We want a remote-control toy robot for our online shop: a friendly humanoid about as tall as a school ruler, for children of three and up. It should glide and turn on hard indoor floors, and also look as if it's walking. It plays sounds, records a voice, reacts to a hand waved at its chest and has lit eyes. Head and arms should take a pose and keep it. It comes with a six-key infrared remote, but eight functions and the power must also work from the robot itself, because remotes get lost. We'll sell 100,000 a year at a middle price, so cost matters, but not to the last cent.

Keep it under 310 mm tall and 230 mm wide, and under 600 g with the remote and its cells. I'd like at least 100 mm/s when gliding and an hour of play per charge. It charges from the micro-USB lead we already pack, whose plug body is 10.6 by 8.5 mm. The remote runs on two AAA cells and stays within 90 x 65 x 30 mm. Children will pull any limb with about 20 N, hold the robot back while it drives and push it along the floor. None of that may break it. It shouldn't fall if it's tipped back 10 degrees. It has to pass EN 71-1 and EN IEC 62115.

Returns are what hurt us: things that rattle loose in the post and toys that die in the first week. The boxed toy should survive a 1 m drop. The maker is a toy moulding shop with hand assembly. Their toolmaker is slow and dear with side actions, and they have no ultrasonic welder.

# The design

## What a three-year-old does to it

The robot alone weighs about 0.46 kg, so driving it is easy. The child sets the loads.

- 20 N at the base of the fingers, 95 mm from the shoulder, is 1.9 N m. At the ankle, 82 mm below the hip, it is 1.6 N m.
- A held or pushed robot forces its wheels against the gearing.
- A pose needs little. An arm of about 42 g with its centre 55 mm out asks 0.042 × 9.81 × 0.055 = 0.023 N m of the shoulder.

## Walking without balancing

| Choice | Option | At the brief's limits | Result |
|---|---|---|---|
| Travel | Motors in the leg joints | Legs stand 32 mm from the middle and boots are 24.5 mm half-wide, so the body must shift at least 7.5 mm sideways each step; that adds sideways joints and balance control | Too dear |
| | Wheels under rigid legs | Glides, never walks | Misses the brief |
| | **Driven boots, swinging passive legs** | Two motors do both | Chosen |
| Arms, head | Motor in each joint | A child's 1.9 N m works back through gearing that stalls near 0.1 N m, so each joint needs a clutch | Too dear |
| | **Friction joints with stops** | One rubber ring per journal | Chosen |
| Chest keys | Nine separate switches | Travel of about 0.25 mm, no more than the tolerances between key, chest and board | Keys rattle or stay pressed |
| | **One mat with nine domes** | 1 mm of travel; one piece over the board, with a carbon pill bonded in each dome | Chosen |

Pulsing one wheel steps that foot ahead while the other stands. Running both glides, and a long run of one turns the robot.

## Legs that stay upright by themselves

The thigh swings ±10° on a 5 mm pin. Two parallel steel links run from the body to each foot, so the sole stays level. A third link bends the knee: its levers are 8 mm at the hip and 15 mm at the knee, so the knee turns about half as far as the hip. Each foot moves 11 mm either way, a 22 mm step.

Parallel links alone would let the body sink forward over both feet. A rocker in the pelvis makes the legs swing opposite ways, and two springs of 5.3 N/mm centre it. At full stride they press with 2 × 5.3 × 1.3 × 14.5 = 200 N mm. The rocker turns 0.092 rad while the feet part by 22 mm, so the wheel must supply about 200 × 0.092 / 22 = 0.84 N.

The link pins also stop the leg, in curved slots in the thigh. 1.6 N m at the front pin's 8.7 mm is 185 N. If it all bears on the slot's narrow inner edge, 7 mm from the hip block, it bends the 3 mm pin to 185 × 7 / 2.65 = 490 MPa, so these pins are boron steel, to be hardened to class 8.8, which yields at 640 MPa.

## A drive that fits a boot

A 130-size motor with a 38 mm shaft lies across a boot 49 mm wide. The wheel is 26 mm. Four stages of 10 to 32 teeth, module 0.5, give 3.2⁴ = 105:1. Three stages would need gears of about 47 teeth and 24 mm. With the axle 13 mm up, these leave under 1 mm for case and clearance. The 32-tooth case clears the floor by 3 mm.

The wheel stalls at 0.0015 × 105 × 0.9⁴ = 0.10 N m. A spring holds it against a toothed dog, meant to slip at 0.05 N m. A held wheel therefore draws about half the motor's 0.8 A stall current, below the driver's 0.55 A limit.

| Axis | Needed | Available |
|---|---|---|
| Wheel | 0.84 N × 13 mm = 0.011 N m in a step | 0.031 N m rated |
| Shoulder, pose | 0.023 N m | about 0.08 N m friction, estimated |
| Shoulder, stop | 1.9 N m, or 160 N at 11.8 mm | 6 × 3.2 mm lug, 8 MPa in shear; acetal bears over 50 |
| Neck | no weight on a vertical axis | about 0.11 N m friction, estimated |

Elbow and wrist use the same kind of ring on smaller journals.

## Shells that trap everything

At 100,000 a year, moulds pay for themselves. Every shell splits at a seam and pulls straight; torso, limbs and boots have 2° of draft. Head and torso walls are 2.0 mm, most limbs 1.8 mm and forearms 1.6 mm. Only the shoulder hub needs a side action, for its bore. One pair of forearm halves serves both arms. The robot's trim is heat-staked or trapped in a seam, so none of it relies on a snap fit in the post.

| Pieces | Material | Process |
|---|---|---|
| Shells, doors, trim, caps, keys, sensor bezel, speaker clamp, gear cases and covers, wheels | ABS | injection moulded |
| Visor | PC, smoked | injection moulded |
| Fingers, thumbs | PVC | injection moulded |
| Gears, dogs, rocker, hip blocks, shoulder hubs, rollers | acetal | injection moulded |
| Key mat, remote keypad | silicone | pressed |
| Tyres | natural rubber | pressed |
| Hip pins, axles; link pins | C10C; 23MnB4 steel | cold headed; link pins then hardened |
| Leg links | DC01 steel, zinc plated | stamped |
| Clutch and centring springs | 304 stainless | coiled |
| Cell springs; cell contacts | spring steel; phosphor bronze | coiled; stamped |
| Remote panel | ABS sheet | die-cut |
| Boards | FR4 | etched and reflowed |

Motors, speaker, microphone, lamps, receiver, rings, dowels and connectors are bought. Shell and board screws are all 2.3 mm thread-forming, 6 or 8 mm long.

## Power, wires and battery doors

A 3.7 V, 600 mAh pouch lies behind a door in the back. The charging recess is 12 × 8.8 mm, which takes the packed plug on nominal sizes. Both battery doors need a screwdriver, and clips keep their M2 screws in the doors. The screws run in steel nuts, because a thread cut in plastic wears each time a door is opened.

Motor leads run down inside the legs; eye and speaker leads pass through the hollow neck. All end in plugs with service loops. The charger has a four-way plug, so it can't go into a two-way motor socket.

## Closing it up, and opening it again

Legs, arms and head are built first. The torso front lies face down and takes keys, mat, chest board and springs, then the limbs from above. The back is held 100 mm away while the leads are plugged in, then six screws close it. The same six open it for repair. The cell goes in last.

## Against the brief

- **Height, width:** met, 281 mm standing, under 290 mm with the arms fully raised (limit 310), and about 205 mm wide (limit 230).
- **Mass:** estimated at 520 g with the remote; to be weighed.
- **Speed:** to be tested near the end of a charge. At 3.7 V, 112 rpm gives 152 mm/s unloaded, and 107 mm/s at 30% of stall torque.
- **One hour:** to be tested. Average draw must stay below 0.6 A; constant pushing against a wall empties the cell sooner.
- **Walking:** to be tested. The wheel carries roughly 1.8 N, so a 0.84 N step needs a friction coefficient near 0.5. A polished floor may shorten the stride; softer centring springs would then be needed.
- **20 N on limbs:** to be tested. The shoulder is sized to the base of the fingers; a pull at the very fingertip makes 2.2 N m, or 10 MPa in the lug.
- **Held or pushed:** to be tested; the clutch's slip torque is an estimate.
- **Poses:** to be tested. The closed forearm cuff allows the elbow only 28° of bend.
- **Tipping back 10°:** to be tested, with 14° estimated for hanging arms. A heel skid puts the tipping edge 16 mm behind the wheel. Both arms swung 45° back shift the centre of mass by 2 × 42 × 39 / 460 = 7 mm and leave only about 10°, so the skid must move back or the arms stop sooner.
- **Remote:** met, 78 × 55 × 27 mm within 90 × 65 × 30, six keys, two AAA cells.
- **Keys on the robot:** met, eight and power.
- **Charging plug:** to be tested with the packed lead. It fits on nominal sizes, but with only 0.15 mm a side in height, which play in the socket's screw holes can use up; if it binds, the recess must grow.
- **Sound, voice recording, hand sensing, lit eyes:** to be tested; speaker, microphone, infrared parts and lamps all have their places.
- **Tooling:** met, with one side action, for the shoulder hub, and no ultrasonic welding.
- **EN 71-1, EN IEC 62115, 1 m drop:** to be tested.
- **First week of play:** to be tested, above all the motors, clutches and the leads that bend at hip and neck.
- **Cost:** not costed, so still open; parts and assembly time must be priced before moulds are ordered. The many screws and small pieces are the price of poseable limbs.

Two limits remain. The soles clear the floor by 1.8 mm and the heel skids by only 0.6 mm, so thick carpet will stop it. Moves are timed without encoders, so it won't hold an exact course.

design.py (build123d, millimetres) builds the pieces and their assembly, and ends with product, the parts list, where each made piece names the folder of its shop programs. Its other words: bodies: what moves as one, the first standing still; joins: how the copies of a body hold; joints: a tree, each at 0 in the pose drawn; stops: copies that meet at the end of a range; loops: pins that close a linkage; couples: gears, screws, belts and cables; rolls: how it runs on the floor; springs: their two ends; cables: drawn only; order: each copy with the way it comes from, and how far; show: about six seconds of the product at work; along: threaded on before the wire is fixed; beside: lies by the product; bends: pressed aside as the other moves; yearly: how many are made in a year; spec: the ratings, loads, sizes and flows of such a product; drives: what moves each axis; tools: tool points with their payload. Part 1 of 4:

FILE: design.py
"""Remote-control toy robot with its six-key infrared remote. It faces -y; its left is +x.

Every shell is drawn as it lies in its mould: the seam is its XY plane and it is pulled along Z.
Head, torso and arms part into front (+Z) and rear; the legs part into outer (+Z) and inner.
"""

import functools
import math
from bisect import bisect
from itertools import accumulate
from typing import NamedTuple

from build123d import *


class Form(NamedTuple):
    """A sculpted body. A row is (station, rim from, rim to, height above the seam, depth below it, fullness at each rim, place of the crown).
    An end is (length over which it closes, fullness, corner radius at each rim)."""

    rows: tuple
    start: tuple
    end: tuple
    along: str = "y"
    fullness_below: float = 0
    shoulders: float = 0
    step: float = 3.5


# ---------------------------------------------------------------- general sizes
WALL, LIMB_WALL = 2.0, 1.8
SHELL_DRAFT, RIB_DRAFT, PIN_DRAFT, STRAIGHT_PIN = 2.0, 0.6, 0.55, 5.9
PLAY = 0.2
SCREW_D, SHELL_SCREW, BOARD_SCREW = 2.3, 8, 6
BOSS_D, PILOT_D, CLEAR_D, WELL_D, WELL_BORE, WELL_FLOOR, SPIGOT = 4.8, 1.8, 2.6, 7.6, 5.0, 1.8, 1.2
BOARD_T = 1.2
CORD, GROOVE_W, SQUEEZED, ELBOW_SQUEEZED = 1.5, 2.0, 1.25, 1.15  # friction rings
LUG_T = 6.0  # stop lugs
STUD_D, STUD_HOLE, STAKE_D, STAKE_T = 2.4, 2.6, 4.6, 1.2  # heat stakes of the trim
TAB_W, TAB_T, TAB_L = 6.0, 1.4, 1.5  # tabs of the trim
SEAT_LEAD = (0.5, 1.5)  # lead-in at the seam of a half bearing: width, depth
GRIP = 0.06  # of a knurled pin in acetal
VENT_W, VENT_DEPTH = 1.0, 0.7
PILL_T, CHEST_PILL_D, REMOTE_PILL_D = 0.5, 3, 4
CAPTIVE_D, CAPTIVE_L, CAPTIVE_WAIST, DOOR_UNDER_HEAD = 2, 6, (1.5, 3.9), 1.3  # battery-door screws, M2; the waist's diameter and length
CLIP_D, CLIP_T, NUT_FLATS, NUT_T, NUT_DEPTH, NUT_BOSS_D = 4, 0.4, 4, 1.6, 4.2, 7.2  # DIN 6799 1.5 and ISO 4032 M2, from under the screw's head
NUT_LUG_W, NUT_LUG_T, NUT_LUG_REACH = 2.4, 1.0, (1.25, 3.2)  # heat-staked over each nut: width, height over the nut, and from and to off the screw's axis

# ---------------------------------------------------------------- axes
HEAD_Z, NECK_RANGE = 241.5, 45
SHOULDER_Z, SHOULDER_RANGE = 189, (-45, 135)
ELBOW_X, ELBOW_Z, ARM_SPLAY = 82, 148.5, 7
ELBOW_RANGE = (-5, 28)  # all that the closed cuff leaves to the upper arm
WRIST_RANGE = 90
ARM_POSE = {1: (4, 6), -1: (10, 11)}
LEG_X = 32
HIP, KNEE, ANKLE = (0, 111), (-5, 63), (-9, 29.5)  # y, z
HIP_RANGE = 10
# Two parallel ankle links, one behind the hip and one before it, keep the body upright on each foot; its weight takes up their play.
LINK_OFFSETS, LINK_LEVEL, LINK_DROP, KNEE_LEVER = (7.8, -8.5), 109.3, (-8, -74), (15, -2)
LINK_PINS = [(HIP[0] + offset, LINK_LEVEL) for offset in LINK_OFFSETS]
ANKLE_PINS = [(y + LINK_DROP[0], z + LINK_DROP[1]) for y, z in LINK_PINS]
KNEE_PIN = (KNEE[0] + KNEE_LEVER[0], KNEE[1] + KNEE_LEVER[1])

# ---------------------------------------------------------------- sculpted bodies
TORSO = Form(
    rows=(
        (93.5, -9, 9, 13, 13, 2.6, 2.6, 0.5),
        (99, -14, 14, 16, 16, 2.6, 2.6, 0.5),
        (105, -21, 21, 18.5, 19, 2.6, 2.6, 0.5),
        (112, -29.5, 29.5, 20.5, 21.5, 2.6, 2.6, 0.5),
        (122, -34.5, 34.5, 21.5, 23, 2.6, 2.6, 0.5),
        (138, -32.5, 32.5, 23, 24, 2.6, 2.6, 0.5),
        (145, -33.5, 33.5, 24.5, 24.5, 2.5, 2.5, 0.5),
        (152, -37, 37, 26.5, 25, 2.4, 2.4, 0.5),
        (160, -45, 45, 28, 25.5, 2.3, 2.3, 0.5),
        (168, -54, 54, 28.5, 26, 2.3, 2.3, 0.5),
        (176, -57.3, 57.3, 28.5, 26, 2.5, 2.5, 0.5),
        (190, -57.3, 57.3, 28, 25, 2.7, 2.7, 0.5),
        (202.5, -57, 57, 27, 24, 2.7, 2.7, 0.5),
    ),
    start=(7, 2.4, 4, 4), end=(20, 2.5, 7, 7), fullness_below=3.6, shoulders=3.6, step=4,
)
UPPER_ARM = Form(
    rows=(
        (-8, -9.6, 9.6, 8, 8, 2.8, 2.8, 0.5),
        (6, -9.6, 9.6, 6, 9, 2.4, 2.4, 0.5),
        (15, -9.9, 9.9, 5.6, 11.5, 2.2, 2.2, 0.5),
        (23, -11, 10.4, 9.5, 13.5, 2.6, 2.4, 0.5),
        (26, -13, 10.3, 10.6, 14.4, 2.8, 2.4, 0.5),
        (30, -17, 10.3, 11.8, 15.3, 3, 2.3, 0.48),
        (34, -16.8, 10.3, 12.6, 16, 3.4, 2.3, 0.45),
        (41, -14.4, 10.3, 13, 16.5, 3.8, 2.3, 0.42),
        (49, -11.6, 9.8, 13, 16.5, 3.8, 2.3, 0.4),
        (59.5, -8.6, 8.5, 12, 15.5, 3.6, 2.3, 0.4),
    ),
    start=(8, 2, 3, 3), end=(15, 2.1, 3, 12), step=2.8,
)
FOREARM = Form(
    rows=(
        (-44, -16.2, 16.2, 16.5, 16.5, 2.9, 2.9, 0.5),
        (-20, -16.5, 16.5, 17, 17.5, 2.9, 2.9, 0.5),
        (0, -15.3, 15.3, 16.4, 18, 2.9, 2.9, 0.5),
        (18, -13, 13, 15, 18, 2.9, 2.9, 0.5),
        (34, -11.5, 11.5, 14, 17, 2.9, 2.9, 0.5),
    ),
    start=(5, 2, 4, 4), end=(5, 2, 4, 4), step=4,
)
HAND = Form(
    rows=((-52, -13.4, 13.4, 14, 14, 3, 3, 0.5), (-43, -14.8, 14.8, 15.2, 15.2, 3, 3, 0.5), (-24, -15.8, 15.8, 16, 16, 3, 3, 0.5)),
    start=(6.5, 2.3, 5.5, 5.5), end=(5, 2, 4, 4), step=2.5,
)
THIGH = Form(
    rows=(
        (48, -19, 14, 16.3, 16.3, 3.6, 4, 0.5),
        (76, -19, 15, 16.3, 16.3, 3.6, 4, 0.5),
        (87, -18.5, 15, 14.8, 16.3, 3.4, 4, 0.5),
        (92, -18, 15, 14, 15, 3.3, 4, 0.5),
        (97.5, -17.5, 15, 13, 11.5, 3.2, 4, 0.5),
        (102, -17, 15, 12.3, 11.2, 3.2, 4, 0.5),
        (110, -15.5, 14.5, 10.5, 11.2, 3, 3.8, 0.5),
        (120.5, -13.5, 13, 8.5, 11.2, 3, 3.4, 0.5),
    ),
    start=(5, 2, 4, 4), end=(9.5, 2.1, 12, 12), step=3,
)
SHIN = Form(
    rows=(
        (2, -38, 23, 24.8, 24.8, 4.6, 4.6, 0.5),
        (20, -38, 23, 24.5, 24.5, 4.6, 4.6, 0.5),
        (34, -38, 22, 23.7, 23.7, 4.6, 4.6, 0.5),
        (42, -36, 21.6, 22.8, 22.8, 4.6, 4.6, 0.5),
        (49, -30.5, 19, 21.8, 21.8, 4.6, 4.6, 0.5),
        (56, -27.8, 18, 21.2, 21.2, 4.6, 4.6, 0.5),
        (66, -25.8, 18, 21, 21, 4.6, 4.6, 0.5),
        (76.5, -23.5, 18.5, 20.8, 20.8, 4.6, 4.6, 0.5),
    ),
    start=(5, 2, 4, 4), end=(5, 2.3, 4.5, 4.5), step=3,
)
SOLE_Z, HEEL_SKID = 1.8, (21.4, 23.2, 0.6, 6)  # the skid: from, to, height above the floor, half width
FOOT = Form(
    rows=(
        (-68, SOLE_Z, 39, 24.5, 24.5, 3.2, 2.5, 0.45),
        (-48, SOLE_Z, 40, 24.5, 24.5, 3.5, 2.7, 0.42),
        (-36, SOLE_Z, 39, 24.2, 24.2, 4.2, 3.2, 0.36),
        (-23, SOLE_Z, 41, 21.5, 21.5, 5, 4.3, 0.27),
        (-12, SOLE_Z, 46, 21.3, 21.3, 5, 4.6, 0.24),
        (1, SOLE_Z, 45, 21.3, 21.3, 5, 4.6, 0.24),
        (14, SOLE_Z, 36, 21.2, 21.2, 5, 4.2, 0.28),
        (24, SOLE_Z, 33, 21, 21, 5, 3.8, 0.32),
    ),
    start=(24, 2.5, 11, 21), end=(9, 2.5, 5, 9), along="x", step=4,
)

# ---------------------------------------------------------------- head, about its centre
HEAD_R, FACE_STEP = 37, 0.7
CRESTS = ((34.4, 5.5, 10), (35.3, 3, 19.5))  # radius, lift of the centre, half width
FACE = ((0, -26.5, 40), (23, -21.5, 8), (28.5, -8, 14), (28.5, 15, 9), (0, 22.5, 50))
VISOR = ((24, -9, 4), (24, 12.5, 7), (0, 19, 55))
VISOR_FLANGE = ((10, -23.5, 2), (15.5, -18.5, 2), (15.8, -11.5, 0.8), (25.8, -11, 4), (25.8, 13.8, 8), (6, 19.3, 20))
MOUTH_BARS = ((13.7, -16.4, 3.4, 0.7), (8.5, -21, 2.4, 0.3))  # half length, height of the middle, width, rise of the ends
VISOR_POSTS = ((12.5, -12), (9, 17))
CROWN_PITCH, CROWN_GROOVES = 2.2, (30.5, 31.3, 32.3, 33.5)  # lower ends, from the middle outward
EAR = ((11.5, -17.5, 2), (13, -13.5, 1), (9.8, -10.5, 1), (14.8, 0, 15), (9.8, 10.5, 1), (13, 13.5, 1), (11.5, 17.5, 2), (0, 21.5, 24), (0, -21.5, 24))
EAR_TOP, EAR_T, EAR_HALF, EAR_TAB = 38.6, 2.4, 20.1, 10.6
HEAD_SCREWS = ((18, 23.5), (15, -25.5))
EYE_X, EYE_Y, EYE_BOARD_Z = 11.2, -1, 17.2
EYE_BOARD = ((22.8, -18.5, 4), (22.8, 2, 4), (11, 19.5, 3), (3, 26, 2))
EYE_SCREWS, EYE_PADS = ((19.3, -15), (-19.3, -15), (0, 22.7)), (1.5, -15)
SPEAKER_D, SPEAKER_RIM, SPEAKER_T, SPEAKER_Z, CLAMP_X, CLAMP_T = 28, 2.2, 5.5, -29, 19.5, 1.8
FOAM_T, FOAM_SQUEEZED = 1.5, 1.0
CLAMP_Z = SPEAKER_Z + SPEAKER_T + FOAM_SQUEEZED
TIE_Z, TIE_W, TIE_T, TIE_REACH = 7.2, 2.5, 1, 3.4  # round a pair of leads and a screw boss
NECK_R, NECK_JOURNAL, NECK_RING = 11.8, 9.55, 17
NECK_LUG = ((4, -8), (4, -13), (1, -16))  # x, z; its bevels meet the stops flat
NECK_SEAT = (193.8, 197)  # the torso's bulkhead

# ---------------------------------------------------------------- torso, heights from the floor
HIP_OPENING = ((20, 88), (20, 115, 3), (35, 123), (45, 123.5), (45, 88))
BELT, BELT_STEP = ((44, 88), (44, 136), (30, 134.3, 10), (12, 128.7, 15)), 0.7
BELT_PAD = ((29.8, 118, 1), (42, 118, 1), (42, 132.5, 1), (29.8, 132.5, 1.5))
CODPIECE = ((8.5, 88), (8.5, 97, 3), (13, 105, 4), (11, 113, 8), (11.3, 125.8, 1.2))
CODPIECE_RIB, RIVET, RIVET_D = ((4, 88), (5.3, 104, 3), (4.6, 117, 1)), (8.6, 113.3), 3.6
CODPIECE_BEAD = ((2.9, 108.5, 0.5), (4.2, 108.5, 0.5), (3.7, 116.2, 0.5), (2.4, 116.2, 0.5))
CHEST_VENTS = ((38.8, 46.4, 198.9), (39.9, 46.4, 196.5), (41, 46.4, 194.1), (42.1, 46.4, 191.7))  # from, to, height
COLLAR_VENT = (-4.2, 4.2, 199.4)
COLLAR_VENT_END = 14.6  # before the seam, so that it does not run under the neck's rim
KEY_PANEL, PANEL_STEP = ((2.5, 157.5, 6), (26, 160, 16), (42, 174, 9), (39, 189, 6), (20, 189.5, 20), (2.5, 187.5, 4)), 0.7
KEYS = {  # outline of the window, and the stem
    "inner upper": (((6.2, 176.7, 2.8), (20.5, 177, 2.5), (20.7, 186.5, 2.5), (6.4, 184.6, 3)), (13.4, 181.2)),
    "outer upper": (((23.6, 178, 2.3), (38, 178, 2.5), (35.5, 185.6, 4.5), (23.6, 186.5, 2.5)), (29.6, 182)),
    "inner lower": (((5.6, 162.5, 3), (19, 163.2, 3), (19.2, 174, 2.5), (6, 173.8, 2.5)), (12.4, 168.4)),
    "outer lower": (((22, 163.8, 2.3), (30.5, 168.5, 8), (35.5, 175, 1.8), (22, 175, 2.3)), (26.3, 171)),
    "power": (((-4.8, 133.8, 3.6), (4.8, 133.8, 3.6), (4.8, 141.2, 3.6), (-4.8, 141.2, 3.6)), (0, 137.5)),
}
KEY_PROUD, KEY_SEAT, KEY_FLANGE, KEY_TRAVEL, PILL_GAP, DOME_TOP = 1.0, 20, 1.0, 1.0, 0.5, 18.4
SENSOR_PITCH, SENSOR_Y, SENSOR_D = 13.4, 150.7, 10
RECEIVER_ROOM, TAIL_ROOM = 8.8, 3  # openings of the key mat, round the receiver's pads and the ribbon header's pins
WAIST_CAP, WAIST_CAP_D, WAIST_CAP_SEAT, WAIST_CAP_TILT, WAIST_STAKE = (21.8, 124.8), 11.4, 18.2, 21, -4.2
CHEST_BOARD_Z, MAT_T = 15, 0.8
CHEST_BOARD = ((16, 132, 2), (21.5, 143, 3), (21.5, 157, 3), (42, 167, 3), (42, 180, 3), (37, 188, 3))
CHEST_SCREWS = ((0, 175.5), (38, 171.5), (-38, 171.5), (11.5, 139), (-11.5, 139))
KEY_MAT = ((6.5, 132, 2), (6.5, 143.3, 1), (21, 143.3, 2), (21, 162, 2), (35, 165.5, 3), (35, 187, 3))
TORSO_SCREWS = ((33, 195), (25, 135), (10.6, 120.4))
HUB_SEAT, HUB_JOURNAL, HUB_RING, HUB_LUG, HUB_FLANGE, TORSO_SIDE = (48, 50.6), 8.05, 14, 12.9, 3.4, 57.6
PIN_D, PIN_HEAD, HIP_PIN_D, HIP_COLLAR, HIP_PIN_END = 3, (5.4, 1.2), 5, (7.6, -0.2, 1.2), 5.5  # head: across, high; collar: across, from, to
PIN_RIB, PELVIS_RIB = (5.8, 8.4), (17.4, 20)
BLOCK_X, BLOCK_HIP_D, BLOCK_LINK_D, BLOCK_SHOULDER_D, BLOCK_WEB = (5.2, 20.6), 9.2, 6, 10.6, 3
ROCKER_Y, ROCKER_TOP, ROCKER_REACH, ROCKER_SHAFT, ROCKER_BALL = 99.5, 127, 21.8, 4, 3.8
ROCKER_W, ROCKER_T, ROCKER_ARM_T = 5, 3.6, 2.2
ROCKER_JOURNAL_D, ROCKER_JOURNAL_L, ROCKER_WEB = 6, 2.2, 9.2
SPRING_X, SPRING_D, SPRING_WIRE, SPRING_FITTED, SPRING_FREE, SPRING_COILS = 14.5, 5, 0.7, 14, 15.6, 5
SPRING_CUP_D, SPRING_CUP_DEPTH = 7.6, 5
CELL_SIZE, CELL_Y, PLUG_ROOM, DOOR_SEAT, BAY_FLOOR = (30, 42, 5), 160, 7, -22, -16  # a 503040 pouch with its protection board
DOOR = ((18, 136.5, 3), (18, 159, 1.5), (24.5, 160, 3), (24.5, 170, 3), (18, 171, 1.5), (18, 190, 3))
DOOR_SCREW, DOOR_SCREW_Z = (20.7, 165), DOOR_SEAT - DOOR_UNDER_HEAD
DOOR_LUG_TURN = 90  # the nuts' lugs lie along the cell bay's wall, which leaves room for the staking tip
MAIN_BOARD, MAIN_BOARD_Z, MAIN_SCREWS = (25.5, 141.5, 189.5), -10.2, ((21.7, 145.5), (21.7, 185.5))
LEAD_PLUGS = {  # place on the main board, and turn
    "left motor": (12.5, 145.5, 0), "right motor": (-12.5, 145.5, 0),
    "speaker": (-12.5, 185.5, 0), "eyes": (-2, 185.5, 0), "microphone": (-21.7, 178.5, 90),
}
CELL_HEADER, CELL_WAYS = (11, 185.3, 0), 3  # on the main board's back: plus, thermistor, minus
CHARGER_HEADER, CHARGER_WAYS = (0, 145.5, 0), 4  # only its outer ways are used: no other header takes its plug
MICROPHONE, MICROPHONE_D, MICROPHONE_GRIP, MICROPHONE_Z = (-33, 178), 7, 0.4, -22.3
USB_Y, USB_SCREW_X, USB_FACE, USB_FLANGE = 130.5, 8, -21.8, -16.2
USB_RECESS = (12, 8.8)  # takes the 10.6 x 8.5 overmould of a micro-USB B plug

# ---------------------------------------------------------------- arm, about the elbow
HUB_SOCKET, HUB_BARREL, HUB_SQUARE = (66, 69.2), 9.3, 11
UPPER_ARM_SCREWS = ((1.8, 43), (0, 24))
ARM_VENTS = ((-5.7, -0.3, 25), (-4.7, -0.3, 22.4), (-3.7, -0.3, 19.8))  # from, to, height
BARREL_R, BARREL_HALF, ELBOW_PIN_D, ELBOW_TAIL, TAIL_W, TAIL_T, TAIL_RIB_X = 5.5, 10.5, 4, 12.5, 14, 4.8, 3.8
CUFF_TOP, CUFF_SLOPE, CUFF_BOTTOM = 16.5, 17, -33.3
CAP_D, CAP_TOP, CAP_NECK, CAP_SEAT = 9.5, 18.8, 5, (13, 15.4)
FOREARM_SCREWS = ((9.3, -21.5),)
FOREARM_PANEL = ((9.5, -27.5, 1.5), (12.3, -5, 3), (0, 1, 20))
FOREARM_PLATE, PLATE_STUD, PLATE_STAKE = ((8, -24, 2), (11.3, -5, 2.5), (0, -0.8, 22)), (5.2, -12.5), 14
PLATE_FRAME = (3.7, -17.5, -7.5)
WRIST_SEAT, WRIST_JOURNAL, WRIST_RING, WRIST_LUG = (CUFF_BOTTOM, -29.9), 5.05, 8, 10.5
HAND_TOP, HAND_FLOOR, HAND_SCREW = -33.6, -48.4, (-1, -40.8)
HAND_PANEL = ((6.5, -46, 1.5), (8.2, -30))
FINGER = ((4.8, -52.6, 5.8), (5.6, -56.5, 6), (1.2, -62.5, 5.7), (-4.6, -67, 5))  # knuckles: x, y, diameter
FINGER_PITCH = 5.3
THUMB, THUMB_Z = ((-8.3, -52.6, 6), (-12.4, -55.3, 6.2), (-12.8, -60, 6), (-10.2, -64, 5.4)), 4.3
ROOT_NECK, ROOT_HEAD, ROOT_HEAD_T, ROOT_SHOULDER, THUMB_ROOT = 4, 6, 2.2, -50.2, 2.4

# ---------------------------------------------------------------- leg: y, z, and outward from its seam
THIGH_SCREWS = ((-3.7, 87), (-5, 71.5))
THIGH_CUT = ((-30, 73.5), (-16.5, 73.5, 3), (-13, 66, 3), (-13, 55, 7.5), (3, 55, 7.5), (3, 66, 3), (6.5, 73.5, 3), (25, 73.5), (25, 40), (-30, 40))
THIGH_PANEL, THIGH_STEP, THIGH_RIDGE, THIGH_BAND = (87.5, 101, 9.5), (100.5, 105, 6.5), (95, 96.5, 7), (83.5, 85.3)
ACCENT, ACCENT_STUD, ACCENT_STAKE = ((-8.5, 106.5, 1.5), (7, 106.5, 1.5), (4.5, 117, 3), (-6, 117, 3)), HIP, 7
LINK_T, LINK_W, LINK_EYE, LINK_HOLE, KNEE_LINK_U = 1.2, 4, 5.8, 3.1, -4.2
ANKLE_LINK_US = (KNEE_LINK_U - LINK_T - PLAY, KNEE_LINK_U)  # the rear one lies under the knee link
HIP_BOSS_D, LINK_PAD_W, LINK_POST_D, LINK_DOWEL, LEAD_GATE = 9, 7, 6, (PIN_D, 12), (-5, 3.4)  # the motor's leads: place, hole
SKIRT_CUT = ((-45, 42), (-30, 42, 5), (-22, 24, 6), (-19, 11, 6), (8, 11, 6), (14, 30, 6), (18, 38.5, 3), (30, 38.5), (30, -2), (-45, -2))
THIGH_MOUTH = ((0, -20.9), (16.8, -20.2, 8), (16.8, 15.9, 8), (0, 16.6))  # outward, y
KNEE_DISC, ANKLE_DISC = (20, 21.5), (18, 24.5)  # diameter, seat
KNEE_BOSS, ANKLE_BOSS = (23, 25), (19, 26.5)  # diameter, height
DISC_T, DISC_STUDS, DISC_STAKE, KNEE_CHEEK, ANKLE_CHEEK = 3.4, ((7.1, 0), (-7.1, 0)), -1.9, 16.7, 21.4
FOOT_SCREWS = ((-49, 32.5), (11, 30.5))
FOOT_MOUTH = ((-23, 50), (-20, 39.5, 2), (6, 39.5, 2), (9, 50))


class Inlay(NamedTuple):
    """A red plate that lies across a seam: its middle (y, z), how far it looks up, half its outline, its radii across and along the seam, the depth of its tabs, and its raised frame (half width, half height, windows across, windows along)."""

    centre: tuple
    tilt: float
    half: tuple
    radii: tuple
    tab: float
    frame: tuple


KNEE_PLATE = Inlay((-28.9, 58.6), 13, ((0, -8.9), (16.6, -8.6, 1.5), (16.6, 7.6, 4), (0, 8.9)), (62, 300), 3.3, (11.5, 5.8, 7, 1))
UPPER_TOE_PLATE = Inlay((-65.6, 30), 32, ((0, -6.5), (11.5, -6.3, 1.2), (10.5, 6.3, 1.2), (0, 6.5)), (34, 22), 4.4, (7.3, 3.4, 1, 2))
LOWER_TOE_PLATE = Inlay((-68.7, 12), -10, ((0, -4.6), (11, -4.4, 1.2), (11.5, 4.4, 1.2), (0, 4.6)), (34, 17), 4.2, (7.7, 1.5, 1, 1))
INLAY_T = 2.4

# ---------------------------------------------------------------- foot drive
MODULE, PINION_TEETH, WHEEL_TEETH, SHIFT, BACKLASH = 0.5, 10, 32, 0.25, 0.1
STAGE = WHEEL_TEETH / PINION_TEETH
CENTRES = MODULE * (PINION_TEETH + WHEEL_TEETH) / 2
TYRE_D, TYRE_W, RIM_D, TYRE_STRETCH, RIM_RIBS = 26, 8, 22, 0.5, 12
AXLE, TRAIN_ANGLE = (7, TYRE_D / 2), 172
AXLE_D, JOURNAL_D, AXLE_ENDS, AXLE_COLLAR, COLLAR_D, AXLE_KNURL = 2.5, 3.2, (-15, 17), (-10.5, -9.5), 5.4, (1.6, 10)  # it runs greased in moulded bores, at about 110 rpm
MOTOR_FACE, CASE_FLOOR, CASE_SEAM, CASE_T, CASE_R, CASE_EAR = 6.3, 7.7, 10.5, 1.2, 8.7, 1.3
GEAR_FACE, PINION_FACE, GEAR_U = 1.7, 2.9, (12.5, 10.2, 7.9)  # the three compound gears, from the motor on
GEAR_PIN, GEAR_PIN_U = (1.5, 10), (8.4, 8.4, 6)
OUTPUT_U, MOTOR_PINION = (5.4, 8.0, 10.2), (12.6, 17.1)
COVER_ROOM, PINION_ROOM = (12.8, 17.3), (7.6, 17.9)  # the blister leaves the rotor its end play
CASE_SCREWS, CASE_MOUNT = ((36.5, 12.7), (-7, 10.6)), (56.5, 0)  # along the train from the axle, and above it
WHEEL_WEB, WHEEL_HUB, DOG_D, DOG_TOOTH = (-0.5, 1.0), -3, 12, (2.4, 1.5, 0.8)
CLUTCH_WIRE, CLUTCH_FREE, CLUTCH_COILS, CLUTCH_SLIP = 0.5, 8.2, 4, 0.05  # it slips at half the motor's stall; N m
ROLLER_D, ROLLER_W, ROLLER_Y, ROLLER_STUB = 13, 9, -51, 3
MOTOR_D, MOTOR_FLATS, MOTOR_L, MOTOR_NOSE, MOTOR_TAIL = 20.1, 15.1, 25, (6.15, 1.7), (10, 2.3)  # FA-130
MOTOR_SHAFT = (9.4, 38)  # FA-130: before the face, and overall
MOTOR_TAGS, MOTOR_TIE = ((4, 8.6, -23.4), (-4, 8.6, -23.4)), -17.3
MOTOR_RPM, MOTOR_STALL, STAGE_EFFICIENCY = 11800, 0.0015, 0.9  # at 3.7 V; N m

# ---------------------------------------------------------------- remote, nose toward -y
REMOTE = ((21, -39, 8), (28, -11, 25), (19.5, 39, 8))
REMOTE_TOP, REMOTE_BOTTOM, REMOTE_EDGE, REMOTE_TILT = 10.5, -11, 4.2, 4
REMOTE_HEEL = REMOTE[-1][1] - REMOTE_EDGE
REMOTE_PLACE, REMOTE_TURN = (93.5, -33), -2.5
REMOTE_PANEL, PANEL_T, PANEL_SEAT = ((16.3, -33.5, 2), (22.7, -11, 14), (15.3, 33.5, 2)), 1, 9.7
REMOTE_KEYS = (
    ((1.2, -18.5, 1.8), (15.2, -17.5, 3), (17.2, -5, 1.8), (1.2, -5, 1.8)),
    ((1.2, -2.5, 1.8), (16.6, -2.5, 1.8), (14.6, 10.3, 1.8), (1.2, 10.3, 1.8)),
    ((1.2, 12.8, 1.8), (14.2, 12.8, 1.8), (12, 26.5, 3), (1.2, 26.5, 1.8)),
)
REMOTE_PILLS = ((8.6, -11.5), (8.4, 3.8), (7.2, 19.5))
REMOTE_KEY_TOP, REMOTE_BOARD_Z = 12, 3.4
REMOTE_KEY_ROOF, REMOTE_KEY_INSET = 9.5, 1.0  # the hollow in each key: its top, and how far it lies inside the window
REMOTE_SCREWS = ((20.2, -10), (-20.2, -10), (0, 33))
REMOTE_BOARD, REMOTE_BOARD_SCREW = ((13, -31.6, 2), (17.5, -18, 3), (17.5, 0, 3), (14, 28.5, 2)), (9, -28.7)
AAA_D, AAA_L, AAA_X, AAA_Y, AAA_Z = 10.3, 44.3, 5.5, 1.5, -4.1  # IEC R03
BAY_HALF, BAY_ROOF, REMOTE_DOOR_T, REMOTE_DOOR_SCREW, REMOTE_DOOR_BOSS = (11.2, 24.45), 1.3, 1.5, (0, -29.8), (7.2, 1.9)
CONTACT_T, CONTACT_W, CONTACT_L, CONTACT_TAIL, CONTACT_Y = 0.3, 5.4, 11.6, 1.2, 24.2
CELL_SPRING_D, CELL_SPRING_WIRE, CELL_SPRING_FREE, CELL_SPRING_COILS = 3.6, 0.35, 6.5, 3.5
REMOTE_LAMP_Y, REMOTE_SKID = -30.8, (14.8, -15)


# ================================================================ shapes that many pieces use
def sin(degrees):
    return math.sin(math.radians(degrees))


def cos(degrees):
    return math.cos(math.radians(degrees))


def tan(degrees):
    return math.tan(math.radians(degrees))


def row_at(rows, station):
    """The row at a station, on curves that pass through the given rows and never overshoot them."""
    k = min(max(bisect([r[0] for r in rows], station) - 1, 0), len(rows) - 2)
    span = rows[k + 1][0] - rows[k][0]
    t = min(max((station - rows[k][0]) / span, 0), 1)

    def rate(i, j):
        i = min(max(i, 0), len(rows) - 2)
        return (rows[i + 1][j] - rows[i][j]) / (rows[i + 1][0] - rows[i][0])

    def slope(i, j):
        a, b = rate(i - 1, j), rate(i, j)
        return 2 * a * b / (a + b) * span if a * b > 0 else 0

    return [(1 - t) ** 2 * ((1 + 2 * t) * rows[k][j] + t * slope(k, j)) + t * t * ((3 - 2 * t) * rows[k + 1][j] + (t - 1) * slope(k + 1, j)) for j in range(1, 8)]


@functools.cache
def hull(form, side, inset=0.0, seam=0.0):
    """The half of a form above (1) or below (-1) its seam, smaller all round by inset, and reaching past the seam by seam."""
    first, last, under = form.rows[0][0] + inset, form.rows[-1][0] - inset, 2.0

    def profile(station):
        near = [(row_at(form.rows, station + inset * sin(a)), inset * cos(a)) for a in range(-60, 61, 15)]
        inner, outer = (min, max) if inset > 0 else (max, min)
        low, high = outer(r[0] + d for r, d in near), inner(r[1] - d for r, d in near)
        height = inner(r[2 if side > 0 else 3] - d for r, d in near) + under
        for gap, (length, full, *corners) in ((station - first, form.start), (last - station, form.end)):
            height *= (1 - max(1 - max(gap, 0) / (length - inset), 0) ** full) ** (1 / full)
            cut = [r - math.sqrt(max(r * r - max(r - gap, 0) ** 2, 0)) for r in (max(c - inset, 1) for c in corners)]
            low, high = low + cut[0], high - cut[1]
        return station, low, high, max(height, 0.3)

    def section(station, low, high, height):
        *fullness, crown = row_at(form.rows, station)[4:]
        crown = low + crown * (high - low)
        points = []
        for rim, full, turns in zip((low, high), fullness, (range(6), range(6, -1, -1))):
            k = (8 * 0.5 ** (1 / (form.fullness_below if side < 0 and form.fullness_below else full)) - 4) / 3
            for t in (i / 6 for i in turns):
                out, up = ((1 - u) ** 3 + 3 * u * (1 - u) ** 2 + 3 * k * u * u * (1 - u) for u in (t, 1 - t))
                z = height * up - under
                lean = tan(SHELL_DRAFT) * z
                a = crown + (rim - crown - math.copysign(lean, rim - crown)) * out
                s = station - lean * (2 * station - first - last) / (last - first)
                s += form.shoulders * (a / form.rows[-1][2]) ** 2 * max(1 - (last - station) / form.end[0], 0) ** 2
                points.append((s, a, z * side) if form.along == "x" else (a, s, z * side))
        return Wire([Edge.make_spline(points, parameters=list(range(13)))])

    eased = [(1 - cos(180 * (1 - cos(180 * k / 240)) / 2)) / 2 for k in range(241)]
    fine = [profile(first + (last - first) * t) for t in eased]
    run = [0, *accumulate(math.hypot(b[0] - a[0], max(abs(v - u) for u, v in zip(a[1:], b[1:]))) for a, b in zip(fine, fine[1:]))]
    count = round(run[-1] / form.step)
    sections = []
    for reach in (run[-1] * k / count for k in range(count + 1)):
        i = min(bisect(run, reach) - 1, len(run) - 2)
        t = (reach - run[i]) / (run[i + 1] - run[i])
        sections.append(section(*(u + (v - u) * t for u, v in zip(fine[i], fine[i + 1]))))
    skin = max(Shell.make_loft(sections).face().split(Plane.XY.offset(-seam * side), keep=Keep.ALL), key=lambda face: face.area)
    return Solid(Shell([skin, Face(skin.outer_wire())])).fix()


def outline(corners, grow=0.0, z=0.0):
    """A closed wire through corners (x, y) or (x, y, radius), larger all round by grow."""
    points = [Vector(c[0], c[1], z) for c in corners]
    hand = math.copysign(1, sum(a.cross(b).Z for a, b in zip(points, points[1:] + points[:1])))
    bends = []
    for before, here, after, corner in zip(points[-1:] + points[:-1], points, points[1:] + points[:1], corners):
        come, go = (here - before).normalized(), (after - here).normalized()
        turn = math.atan2(come.cross(go).Z, come.dot(go))
        here += (come + go).cross(Vector(0, 0, hand)) * (grow / (1 + come.dot(go)))
        radius = max(corner[2] + grow * hand * math.copysign(1, turn), 0.2) if corner[2:] and corner[2] else 0
        lead = radius * math.tan(abs(turn) / 2)
        bends.append((here - come * lead, here + (go - come).normalized() * radius * (1 / math.cos(turn / 2) - 1), here + go * lead, radius))
    edges = []
    for (begin, middle, finish, radius), following in zip(bends, bends[1:] + bends[:1]):
        edges += [Edge.make_three_point_arc(begin, middle, finish)] if radius else []
        edges.append(Edge.make_line(finish, following[0]))
    return Wire(edges)


def prism(corners, tip, root, draft=RIB_DRAFT, grow=0.0, at=None):
    """An outline drawn along Z. It has its size at the level at (else at its tip), and widens toward its root."""
    slope, at = tan(draft) * math.copysign(1, root - tip), tip if at is None else at
    if not draft:
        return Solid.extrude(Face(outline(corners, grow, tip)), Vector(0, 0, root - tip))
    return Solid.make_loft([outline(corners, grow + slope * (z - at), z) for z in (tip, root)], ruled=True)


def post(place, d, tip, root, draft=RIB_DRAFT):
    """A round boss or core pin along Z: d across at its tip, wider toward its root."""
    base, length = Plane((*place, tip), x_dir=(0.6, 0.8, 0), z_dir=(0, 0, root - tip)), abs(root - tip)
    return Solid.make_cone(d / 2, d / 2 + length * tan(draft), length, base) if draft else Solid.make_cylinder(d / 2, length, base)


def rod(start, end, d, end_d=None):
    """A cylinder or cone between two points."""
    way = Vector(end) - Vector(start)
    base = Plane(start, x_dir=(0, 0, 1), z_dir=way) if abs(way.Z) < 1e-9 else Plane(start, z_dir=way)
    return Solid.make_cone(d / 2, end_d / 2, way.length, base) if end_d and end_d != d else Solid.make_cylinder(d / 2, way.length, base)


def block(x0, x1, y0, y1, z0, z1):
    return Solid.make_box(abs(x1 - x0), abs(y1 - y0), abs(z1 - z0), Plane((min(x0, x1), min(y0, y1), min(z0, z1))))


def rect(x0, x1, y0, y1, radius=0):
    return [(x0, y0, radius), (x1, y0, radius), (x1, y1, radius), (x0, y1, radius)]


def flipped(corners, hand=-1):
    return [(hand * c[0], *c[1:]) for c in corners]


def both(half):
    """A whole outline from its +X half."""
    return [*half, *flipped([c for c in reversed(half) if c[0]])]


def pair(*places):
    return [(hand * x, y) for x, y in places for hand in (1, -1)]


def common(first, second):
    """What two solids share."""
    return Compound(first.intersect(second).solids())


def raised(form, side, height, corners, reach=40):
    """A panel that stands proud of a form's face within an outline."""
    return common(hull(form, side, -height), prism(corners, side * reach, -side, 1.5, at=side * min(reach, 15)))


def turned(profile, plane=Plane.XY, angle=360):
    """A profile of (radius, height) turned about a plane's normal, starting from its X."""
    section = Face(Wire.make_polygon([plane.from_local_coords((r, 0, z)) for r, z in profile]))
    return Solid.revolve(section, angle, Axis(plane.origin, plane.z_dir))


def upright(side):
    """The plane in which a half turn about Y fills the space on that side of the seam."""
    return Plane((0, 0, 0), x_dir=(-side, 0, 0), z_dir=(0, 1, 0))


def hole(place, d, mouth, bottom, lead=0.35, tapered=False):
    """A cored hole along Z with a lead-in at its mouth; a deep one always narrows toward its bottom."""
    plane, depth = Plane((*place, mouth), x_dir=(0.6, 0.8, 0), z_dir=(0, 0, bottom - mouth)), abs(bottom - mouth)
    taper = depth * tan(PIN_DRAFT) if tapered or depth > STRAIGHT_PIN else 0
    return turned([(0, -0.1), (d / 2 + lead + 0.1, -0.1), (d / 2, lead), (d / 2 - taper, depth), (0, depth)], plane)


def peg(place, d, tip, root, lead=0.35, draft=0.0):
    """A peg along Z, d across at its root, with a lead-in at its tip."""
    plane, length = Plane((*place, tip), x_dir=(0.6, 0.8, 0), z_dir=(0, 0, root - tip)), abs(root - tip)
    end = d / 2 - length * tan(draft)
    return turned([(0, 0), (end - lead, 0), (end, lead), (d / 2, length), (0, length)], plane)


def stakes(places, seat, root):
    """Studs that reach down through a wall, each with the head that is melted onto the wall's back at seat."""
    stud, head = STUD_D / 2, STAKE_D / 2
    profile = [(0, root), (stud, root), (stud, seat), (head, seat), (head, seat - STAKE_T / 2), (head - STAKE_T / 2, seat - STAKE_T), (0, seat - STAKE_T)]
    return [turned(profile, Plane((*place, 0), x_dir=(0.6, 0.8, 0), z_dir=(0, 0, 1))) for place in places]


def pillars(places, side, d):
    """Screw bosses or wells from the seam to the wall on that side."""
    return [post(place, d, -side, 45 * side) for place in places]


def spigots(places):
    """The collars by which a lower half's wells find the upper half's bosses."""
    return [post(place, WELL_D - 0.5, SPIGOT, -0.5) for place in places]


def screw_ways(places):
    """The boss's socket and the screw's way through the floor of each well."""
    radius = BOSS_D / 2 + 0.12
    profile = [(0, SPIGOT + 0.1), (radius + 0.4, SPIGOT + 0.1), (radius, SPIGOT - 0.3), (radius, 0), (CLEAR_D / 2, 0), (CLEAR_D / 2, -WELL_FLOOR - 0.2), (0, -WELL_FLOOR - 0.2)]
    return [turned(profile, Plane((*place, 0))) for place in places]


def counterbores(places):
    return [post(place, WELL_BORE, -WELL_FLOOR, -45) for place in places]


def pilots(places, depth):
    return [hole(place, PILOT_D, 0, depth) for place in places]


def half_bearing(start, end, d, side):
    """A bore between two points of the seam, with a lead-in at each of its edges."""
    wider, depth = SEAT_LEAD
    way = Vector(end) - Vector(start)
    plane = Plane(start, x_dir=Vector(0, 0, 1).cross(way), z_dir=way)
    mouth = both([(d / 2 + wider, -0.1 * side), (math.sqrt(d * d / 4 - depth**2) - 0.05, depth * side)])
    return [rod(start, end, d), plane.location * prism(mouth, 0, way.length, 0)]


def vents(form, slots, end=3):
    """Shallow slots in a form's front, which come no nearer to its seam than end."""
    skin = hull(form, 1, VENT_DEPTH)
    return [prism(rect(x0, x1, y - VENT_W / 2, y + VENT_W / 2, 0.4), end, 30, 1, at=12).cut(skin) for x0, x1, y in slots]


def captive_way(place, head):
    """Under a battery door: room for the screw's clip, and its way to the nut."""
    face = head + DOOR_UNDER_HEAD
    return [post(place, CLIP_D + 0.4, face + CLIP_T + 0.3, face - 0.2, 0), post(place, CAPTIVE_D + 0.3, face, head + NUT_DEPTH + 0.1, 0)]


def nut_pocket(place, head):
    """The nut goes in from the inside, so that the screw draws it against the floor."""
    reach = (NUT_FLATS - 0.04) / 2 / cos(30)
    corners = [(place[0] + reach * cos(60 * k), place[1] + reach * sin(60 * k)) for k in range(6)]
    floor, mouth = head + NUT_DEPTH, head + CAPTIVE_L + 0.1
    return prism(corners, floor, mouth, 0).fuse(prism(corners, mouth - 0.25, mouth + 0.01, 30))


def nut_lugs(place, head, turn=0):
    """Two ears on the pocket's rim, melted down over the nut. They take the push of the screwdriver."""
    (tip, heel), back, corner = NUT_LUG_REACH, head + NUT_DEPTH + NUT_T, NUT_FLATS / 2 / cos(30)
    profile = [(tip, 0), (tip, NUT_LUG_T / 2), (corner, NUT_LUG_T), (heel, NUT_LUG_T), (heel, 0)]
    return [Pos(*place, back) * Rot(0, 0, turn) * Location(Plane.XZ) * prism(flipped(profile, hand), -NUT_LUG_W / 2, NUT_LUG_W / 2, 0) for hand in (1, -1)]


def ring_groove(middle, bore, journal):
    """The corners of a friction ring's groove in a journal's profile."""
    half = GROOVE_W / 2
    return [(journal, middle - half - 0.05), (bore / 2, middle - half), (bore / 2, middle + half), (journal, middle + half + 0.05)]


def crowned(radii, top, thickness):
    """A doubly curved sheet whose crown lies at that height over the origin; radii along X and along Y."""
    big, small = (radii[0], radii[1]) if radii[0] >= radii[1] else (radii[1], radii[0])
    plane = Plane((0, 0, 0), x_dir=(0, 1, 0) if radii[0] >= radii[1] else (1, 0, 0), z_dir=(1, 0, 0) if radii[0] >= radii[1] else (0, -1, 0))
    arcs = [[plane.from_local_coords((r * sin(a), (r * cos(a) if a else r / cos(50)) - small)) for a in (-50, 0, 50)] for r in (small + top, small + top - thickness)]
    section = Face(Wire([*(Edge.make_bezier(*arc, weights=[1, cos(50), 1]) for arc in arcs), *(Edge.make_line(arcs[0][k], arcs[1][k]) for k in (0, 2))]))
    axis, sweep = Axis((0, 0, -big), plane.x_dir), min(50, math.degrees(24 / big))
    return Solid.revolve(section.rotate(axis, -sweep), 2 * sweep, axis)


def tabs(half_height, depth):
    """Two tabs on legs behind a plate that lies across a seam, which runs along Y."""
    half, rise, parts = TAB_W / 2, min(depth - 1.6, 4.2), []
    lean = rise * tan(0.8)
    for way in (1, -1):
        foot = rect(-half, half, way * (half_height - 1.6), way * (half_height + lean))
        top = rect(-half - lean, half + lean, way * (half_height - 1.6 - lean), way * half_height)
        parts.append(block(-half, half, way * (half_height - 1.6), way * (half_height + TAB_L), -depth - TAB_T, -depth))
        parts.append(Solid.make_loft([outline(foot, z=-depth), outline(top, z=rise - depth)], ruled=True))
    return parts


def keepers(seat, half_height, depth):
    """The blocks in a half shell that take those tabs; the seat's X is the shell's pull."""
    frame = seat * Location(Plane.YZ)
    return [frame * prism(rect(way * (half_height + 0.3), way * (half_height + TAB_L + 1.3), -depth - TAB_T - 1.5, 3), -1, 25) for way in (1, -1)]


def tab_slots(seat, half_height, depth):
    gap = 0.1
    reaches = ((TAB_L + gap, -depth + gap), (2 * gap, -depth + min(depth - 1.6, 4.2) + gap))
    return [seat * block(-1, TAB_W / 2 + gap, way * (half_height - 1), way * (half_height + out), -depth - TAB_T - gap, top) for way in (1, -1) for out, top in reaches]


def mirrored(part, plane):
    """The other hand of a piece."""
    with BuildPart() as other:
        add(part)
        mirror(about=plane, mode=Mode.REPLACE)
    return other.part


# ================================================================ head
def ball(radius, side=1, past=0.0):
    """Half a ball on that side of the seam."""
    plane = Plane((0, 0, 0), x_dir=(1, 0, 0), z_dir=(0, 0, side))
    return Solid.make_sphere(radius, plane, angle1=-math.degrees(math.asin(past / radius)), angle2=90)


def crest(radius, lift, half_width, side, inset=0.0):
    """A ridge over the crown that fades into the forehead and the nape."""
    radius, half_width = radius - inset, half_width - inset / 2
    edge = lift + math.sqrt(radius**2 - half_width**2)
    flank = [(half_width, edge), (half_width + 4, edge - 6), (half_width + 4, lift + 5)]
    section = Face(Wire([Edge.make_three_point_arc(flank[0], (0, lift + radius), flipped(flank)[0]), *Wire.make_polygon(flank + flipped(flank)[::-1], close=False).edges()]))
    axis = Axis((0, lift, 0), (side, 0, 0))
    return Solid.revolve(section.rotate(axis, -3 * bool(inset)), 80, axis)


def mouth_bar(half, middle, width, rise):
    radius = width / 2 - 0.1
    return both([(0, middle - width / 2 - rise / 2, 60), (half, middle - width / 2 + rise, radius), (half, middle + width / 2 + rise, radius), (0, middle + width / 2 - rise / 2, 60)])


def ear_outline():
    return [EAR[-1], *EAR[:-1], *flipped(EAR[-3::-1])]


def ear_seat(hand, side=1):
    return Location(Plane((hand * EAR_TOP, 0, 0), x_dir=(0, 0, side), z_dir=(hand, 0, 0)))


def neck_bore(side, grow=0.0):
    top, seat = -HEAD_R + 6, NECK_SEAT[1] - HEAD_Z
    narrow, wide = NECK_RING / 2 - 1.7 + grow, NECK_R - WALL + grow
    return turned([(0, top), (wide, top), (wide, seat + 4), (narrow, seat + 1.8), (narrow, seat - 5.6), (0, seat - 5.6)], upright(side), 180)


def head_cuts(side):
    """What the cavity's steel forms, and what the core's steel forms through the wall."""
    ears = [ear_seat(hand, side) * prism(ear_outline(), 3, -14, 0, grow=0.15) for hand in (1, -1)]
    ears += [slot for hand in (1, -1) for slot in tab_slots(ear_seat(hand, side), EAR_HALF, EAR_TAB)]
    if side > 0:
        return [prism(shape, 18, 42) for shape in (both(VISOR), *(mouth_bar(*bar) for bar in MOUTH_BARS))], ears
    grille = [(0, 0), *((r * cos(360 * k / count), r * sin(360 * k / count)) for r, count in ((4.5, 6), (9, 12)) for k in range(count))]
    return [*counterbores(pair(*HEAD_SCREWS)), *(post(place, 2, SPEAKER_Z - 2, -42) for place in grille)], ears


def head_half(side, fittings):
    """Ball, crests and neck, hollow but for the fittings. The neck's flange, ring groove and shoulder turn in the torso's bulkhead."""
    low, high = (y - HEAD_Z for y in NECK_SEAT)
    flange = NECK_JOURNAL + 2.8
    neck = [(0, low - 1.9), (flange, low - 1.7), (flange, low - 0.3), (NECK_JOURNAL, low - PLAY), *ring_groove((low + high) / 2, NECK_RING, NECK_JOURNAL), (NECK_JOURNAL, high + 0.05), (NECK_R, high + 0.15), (NECK_R, -HEAD_R + 4), (0, -HEAD_R + 4)]
    with BuildPart() as shell:
        add(ball(HEAD_R, side))
        for size in CRESTS:
            add(crest(*size, side))
        add(turned(neck, upright(side), 180))
        if side > 0:
            add(common(ball(HEAD_R + FACE_STEP), prism(both(FACE), 42, 10, 3, at=22)))
        else:
            add(Rot(90, 0, 0) * prism(both(NECK_LUG), 0.35 - low, 1.65 - low, 0))
        with BuildPart(mode=Mode.SUBTRACT):
            add(ball(HEAD_R - WALL, side, 1))
            add(crest(*CRESTS[0], side, WALL + 0.2))
            add(neck_bore(side))
            add(pillars(pair(*HEAD_SCREWS), side, BOSS_D if side > 0 else WELL_D), mode=Mode.SUBTRACT)
            add([keeper for hand in (1, -1) for keeper in keepers(ear_seat(hand, side), EAR_HALF, EAR_TAB)], mode=Mode.SUBTRACT)
            add(fittings, mode=Mode.SUBTRACT)
        for cuts in head_cuts(side):
            add(cuts, mode=Mode.SUBTRACT)
    return shell.part


@functools.cache
def make_head_front():
    radius, lift, _ = CRESTS[0]
    with BuildPart() as shell:
        add(head_half(1, [post(place, BOSS_D, EYE_BOARD_Z, 40) for place in EYE_SCREWS]))
        add(pilots(pair(*HEAD_SCREWS), 15), mode=Mode.SUBTRACT)
        add([hole(place, PILOT_D, EYE_BOARD_Z, EYE_BOARD_Z + 6.5) for place in EYE_SCREWS], mode=Mode.SUBTRACT)
        with BuildPart(mode=Mode.SUBTRACT):  # grooves of the crown patch
            for k in range(-3, 4):
                x, foot = k * CROWN_PITCH, CROWN_GROOVES[abs(k)]
                add(prism(rect(x - 0.5, x + 0.5, foot, 42), 8 + 0.5 * abs(k), 30))
            with Locations((0, lift, 0)):
                Sphere(radius - 0.6, rotation=(0, 90, 0), mode=Mode.SUBTRACT)
    return shell.part


@functools.cache
def make_head_rear():
    clamp_posts = pair((CLAMP_X, 0))
    seat = SPEAKER_D / 2 + 0.15
    ring = turned([(seat - 1.6, SPEAKER_Z), (seat, SPEAKER_Z), (seat + 0.1, SPEAKER_Z + 2.2), (seat + 1.3, SPEAKER_Z + 2.2), (seat + 1.5, -38), (seat - 1.75, -38)])
    with BuildPart() as shell:
        add(head_half(-1, [ring, *(post(place, BOSS_D, CLAMP_Z, -40) for place in clamp_posts)]))
        add(spigots(pair(*HEAD_SCREWS)))
        add(screw_ways(pair(*HEAD_SCREWS)), mode=Mode.SUBTRACT)
        add([hole(place, PILOT_D, CLAMP_Z, SPEAKER_Z - 0.3) for place in clamp_posts], mode=Mode.SUBTRACT)
    return shell.part

@functools.cache
def make_visor():
    """Smoked lens and the two mouth bars on one flange; its posts stand on the eye board."""
    inside, posts = HEAD_R - WALL - 0.05, pair(*VISOR_POSTS)
    with BuildPart() as visor:
        add(common(ball(inside), prism(both(VISOR_FLANGE), 40, 10, at=20)))
        add([common(ball(HEAD_R + FACE_STEP - 0.1), prism(shape, 40, 10, grow=-0.1, at=20)) for shape in (both(VISOR), *(mouth_bar(*bar) for bar in MOUTH_BARS))])
        add(ball(inside - 1.4, 1, 1), mode=Mode.SUBTRACT)
        add(common(ball(HEAD_R - 1.3), prism(both(VISOR), 40, 10, grow=-1.7, at=20)), mode=Mode.SUBTRACT)
        add([common(post(place, 2.4, EYE_BOARD_Z, 40), ball(inside - 0.6)) for place in posts])
    return visor.part


@functools.cache
def make_ear():
    """A domed cover with ridged lobes and a stepped round centre; the dome's top is at z = 0, and the centre stands above it."""
    with BuildPart() as ear:
        with Locations((0, 0, -EAR_TOP)):
            Sphere(EAR_TOP)
        add(prism(ear_outline(), 3, -14, 0), mode=Mode.INTERSECT)
        add(turned([(0, 2.5), (3.2, 2.2), (3.6, 1.7), (4.4, 1.7), (4.7, 2.1), (5.4, 2), (5.8, 1), (9.2, 0.3), (9.8, -0.8), (12.2, -1.4), (12.6, -2.6), (0, -2.6)]))
        with BuildPart():  # ridges on the lobes
            with BuildSketch(Plane.XZ):
                with Locations((16.2, -3.9)):
                    Circle(1.1)
            revolve(axis=Axis.Z)
            add(prism(ear_outline(), 3, -14, 0, grow=-1), mode=Mode.INTERSECT)
        with Locations((0, 0, -EAR_TOP)):
            Sphere(EAR_TOP - EAR_T, mode=Mode.SUBTRACT)
        add(post((0, 0), 9, -0.5, -4, 30), mode=Mode.SUBTRACT)
        add(tabs(EAR_HALF, EAR_TAB))
    return ear.part


@functools.cache
def make_speaker_clamp():
    with BuildPart() as clamp:
        with BuildSketch():
            SlotCenterToCenter(2 * CLAMP_X, 7)
            with Locations(*pair((CLAMP_X, 0))):
                Circle(CLEAR_D / 2, mode=Mode.SUBTRACT)
        extrude(amount=CLAMP_T)
        add([prism(rect(-CLAMP_X + 4, CLAMP_X - 4, y - 0.6, y + 0.6), CLAMP_T + 1.6, CLAMP_T - 0.1, 2) for y in (-2.6, 2.6)])
    return clamp.part


# ================================================================ torso
def key_outlines():
    """Window and stem of each of the nine keys."""
    return {
        (name, hand): (flipped(shape, hand), (hand * stem[0], stem[1]))
        for name, (shape, stem) in KEYS.items()
        for hand in ((1,) if name == "power" else (1, -1))
    }


SENSORS = [(k * SENSOR_PITCH, SENSOR_Y) for k in (-1, 0, 1)]
ROCKER_BOX = (ROCKER_Y + ROCKER_W / 2 + 0.3, ROCKER_TOP - ROCKER_W / 2 - 0.3)
PIN_HEAD_U, PIN_TIP_U = KNEE_LINK_U + LINK_T + PLAY, BLOCK_X[0] - LEG_X  # the pins are pressed in until their tips are flush with the hip block
PIN_KNURL = (PIN_TIP_U + 1, BLOCK_X[1] - LEG_X - 2)
SPRING_SEAT = ROCKER_T / 2 + SPRING_FITTED


def waist_seat(hand):
    return Pos(hand * WAIST_CAP[0], WAIST_CAP[1], WAIST_CAP_SEAT) * Rot(0, 0, 90 - 90 * hand)


def above_waist_seat(lift):
    return Rot(0, WAIST_CAP_TILT, 0) * block(-12, 12, -12, 12, lift, 20)


def cell_bay():
    width, height, _ = CELL_SIZE
    return rect(-width / 2 - 0.6, width / 2 + 0.6, CELL_Y - height / 2 - 0.6, CELL_Y + height / 2 + PLUG_ROOM, 1)


def torso_cuts(side):
    """What the cavity's steel forms, and what the core's steel forms through the wall."""
    cavity = [prism(flipped(HIP_OPENING, hand), -side, 40 * side, 1, at=0) for hand in (1, -1)]
    core = [
        rod((0, NECK_SEAT[1] + 0.3, 0), (0, 212, 0), 2 * NECK_R + 2 * PLAY),
        *(rod((hand * (TORSO_SIDE - 5), SHOULDER_Z, 0), (hand * (TORSO_SIDE + 3), SHOULDER_Z, 0), 2 * (HUB_JOURNAL + PLAY)) for hand in (1, -1)),
        *(prism(rect(hand * 8, hand * 19.9, ROCKER_Y - 2.9, ROCKER_BOX[0] + 0.2), 4 * side, -side, 1.5) for hand in (1, -1)),
    ]
    if side > 0:
        cavity += [prism(shape, KEY_SEAT - 0.5, 40) for shape, _ in key_outlines().values()]
        cavity += [post(place, SENSOR_D + 0.2, KEY_SEAT - 0.5, 40) for place in SENSORS]
        for hand in (1, -1):
            cavity.append(waist_seat(hand) * common(post((0, 0), WAIST_CAP_D + 0.3, -5, 10, 1), above_waist_seat(0)).fuse(post((0, 0), STUD_HOLE, WAIST_STAKE - 0.2, 3, 0)))
    else:
        x, y, _ = CELL_HEADER  # its socket looks through the bay's floor, and a fence keeps the cell from it
        fence = prism(rect(x - 7, x + 5, y - 4, y - 2.7), DOOR_SEAT + 0.3, BAY_FLOOR + 1)
        bay = prism(both(DOOR), DOOR_SEAT, -40, 1, grow=PLAY).fuse(prism(cell_bay(), BAY_FLOOR, -30, 1).cut(fence), *(room for place in pair(DOOR_SCREW) for room in captive_way(place, DOOR_SCREW_Z)))
        lead = prism(rect(x - 4.3, x + 4.3, y - 2.5, y + 2.5, 0.6), BAY_FLOOR + 2.2, BAY_FLOOR - 1, 1)
        wide, high = (size / 2 for size in USB_RECESS)
        usb = prism(rect(-wide, wide, USB_Y - high, USB_Y + high, 1), USB_FACE, -30, 2).fuse(prism(rect(-4, 4, USB_Y - 1.6, USB_Y + 1.6, 0.8), USB_FACE + 2.2, USB_FACE - 1, 1))
        cavity += [*counterbores(pair(*TORSO_SCREWS)), bay.fuse(lead), usb, post(MICROPHONE, 1.6, MICROPHONE_Z + 0.3, -30)]
    return cavity, core


def torso_half(side, panels, fittings):
    """The shell with its bulkheads for neck, shoulders, hip blocks and rocker."""
    far = 40 * side
    ribs = [prism(rect(-16, 16, *NECK_SEAT), -side, far, 0.5, grow=-0.1)]
    for hand in (1, -1):
        ribs.append(prism(rect(hand * HUB_SEAT[0], hand * HUB_SEAT[1], SHOULDER_Z - 13.5, 210), -side, far, 0.5, grow=-0.1))
        ribs.append(prism(rect(hand * PELVIS_RIB[0], hand * (PELVIS_RIB[1] + 0.3), 100, 119), -side, far))
    box = prism(rect(-PIN_RIB[1], PIN_RIB[1], *ROCKER_BOX, 1), -side, far, 0.5).cut(prism(rect(-PIN_RIB[0], PIN_RIB[0], ROCKER_BOX[0] + 1.6, ROCKER_BOX[1] - 1.6), far, -2 * side, 0.5, at=0))
    with BuildPart() as shell:
        add(hull(TORSO, side))
        for panel in panels:
            add(panel)
        with BuildPart(mode=Mode.SUBTRACT):
            add(hull(TORSO, side, WALL, 0.5))
            add([*ribs, box], mode=Mode.SUBTRACT)
            add(pillars(pair(*TORSO_SCREWS), side, BOSS_D if side > 0 else WELL_D), mode=Mode.SUBTRACT)
            add(fittings, mode=Mode.SUBTRACT)
        for cuts in torso_cuts(side):
            add(cuts, mode=Mode.SUBTRACT)
        seats = [
            ((0, NECK_SEAT[0] - 1, 0), (0, NECK_SEAT[1] + 1, 0), NECK_RING + 2 * SQUEEZED),
            ((0, ROCKER_BOX[0] - 1, 0), (0, ROCKER_BOX[1] + 1, 0), ROCKER_JOURNAL_D + PLAY),
            *(((hand * (HUB_SEAT[0] - 1), SHOULDER_Z, 0), (hand * (HUB_SEAT[1] + 1), SHOULDER_Z, 0), HUB_RING + 2 * SQUEEZED) for hand in (1, -1)),
        ]
        add([*(room for seat in seats for room in half_bearing(*seat, side)), *block_seats(side)], mode=Mode.SUBTRACT)
    return shell.part


def block_seats(side):
    """Each hip block lies across two ribs: its hip tube on the seam, and a link tube at the bottom of a slot that widens toward the seam."""
    depth, half = -LINK_PINS[side > 0][0], BLOCK_LINK_D / 2 + 0.03
    rooms = []
    for hand in (1, -1):
        x0, x1 = hand * (BLOCK_X[0] - 0.3), hand * (BLOCK_X[1] + 0.3)
        rooms += half_bearing((x0, HIP[1], 0), (x1, HIP[1], 0), BLOCK_HIP_D + 0.06, side)
        rooms.append(prism(rect(x0, x1, LINK_LEVEL - half, LINK_LEVEL + half), depth, -0.1 * side, 3).fuse(rod((x0, LINK_LEVEL, depth), (x1, LINK_LEVEL, depth), 2 * half)))
    return rooms
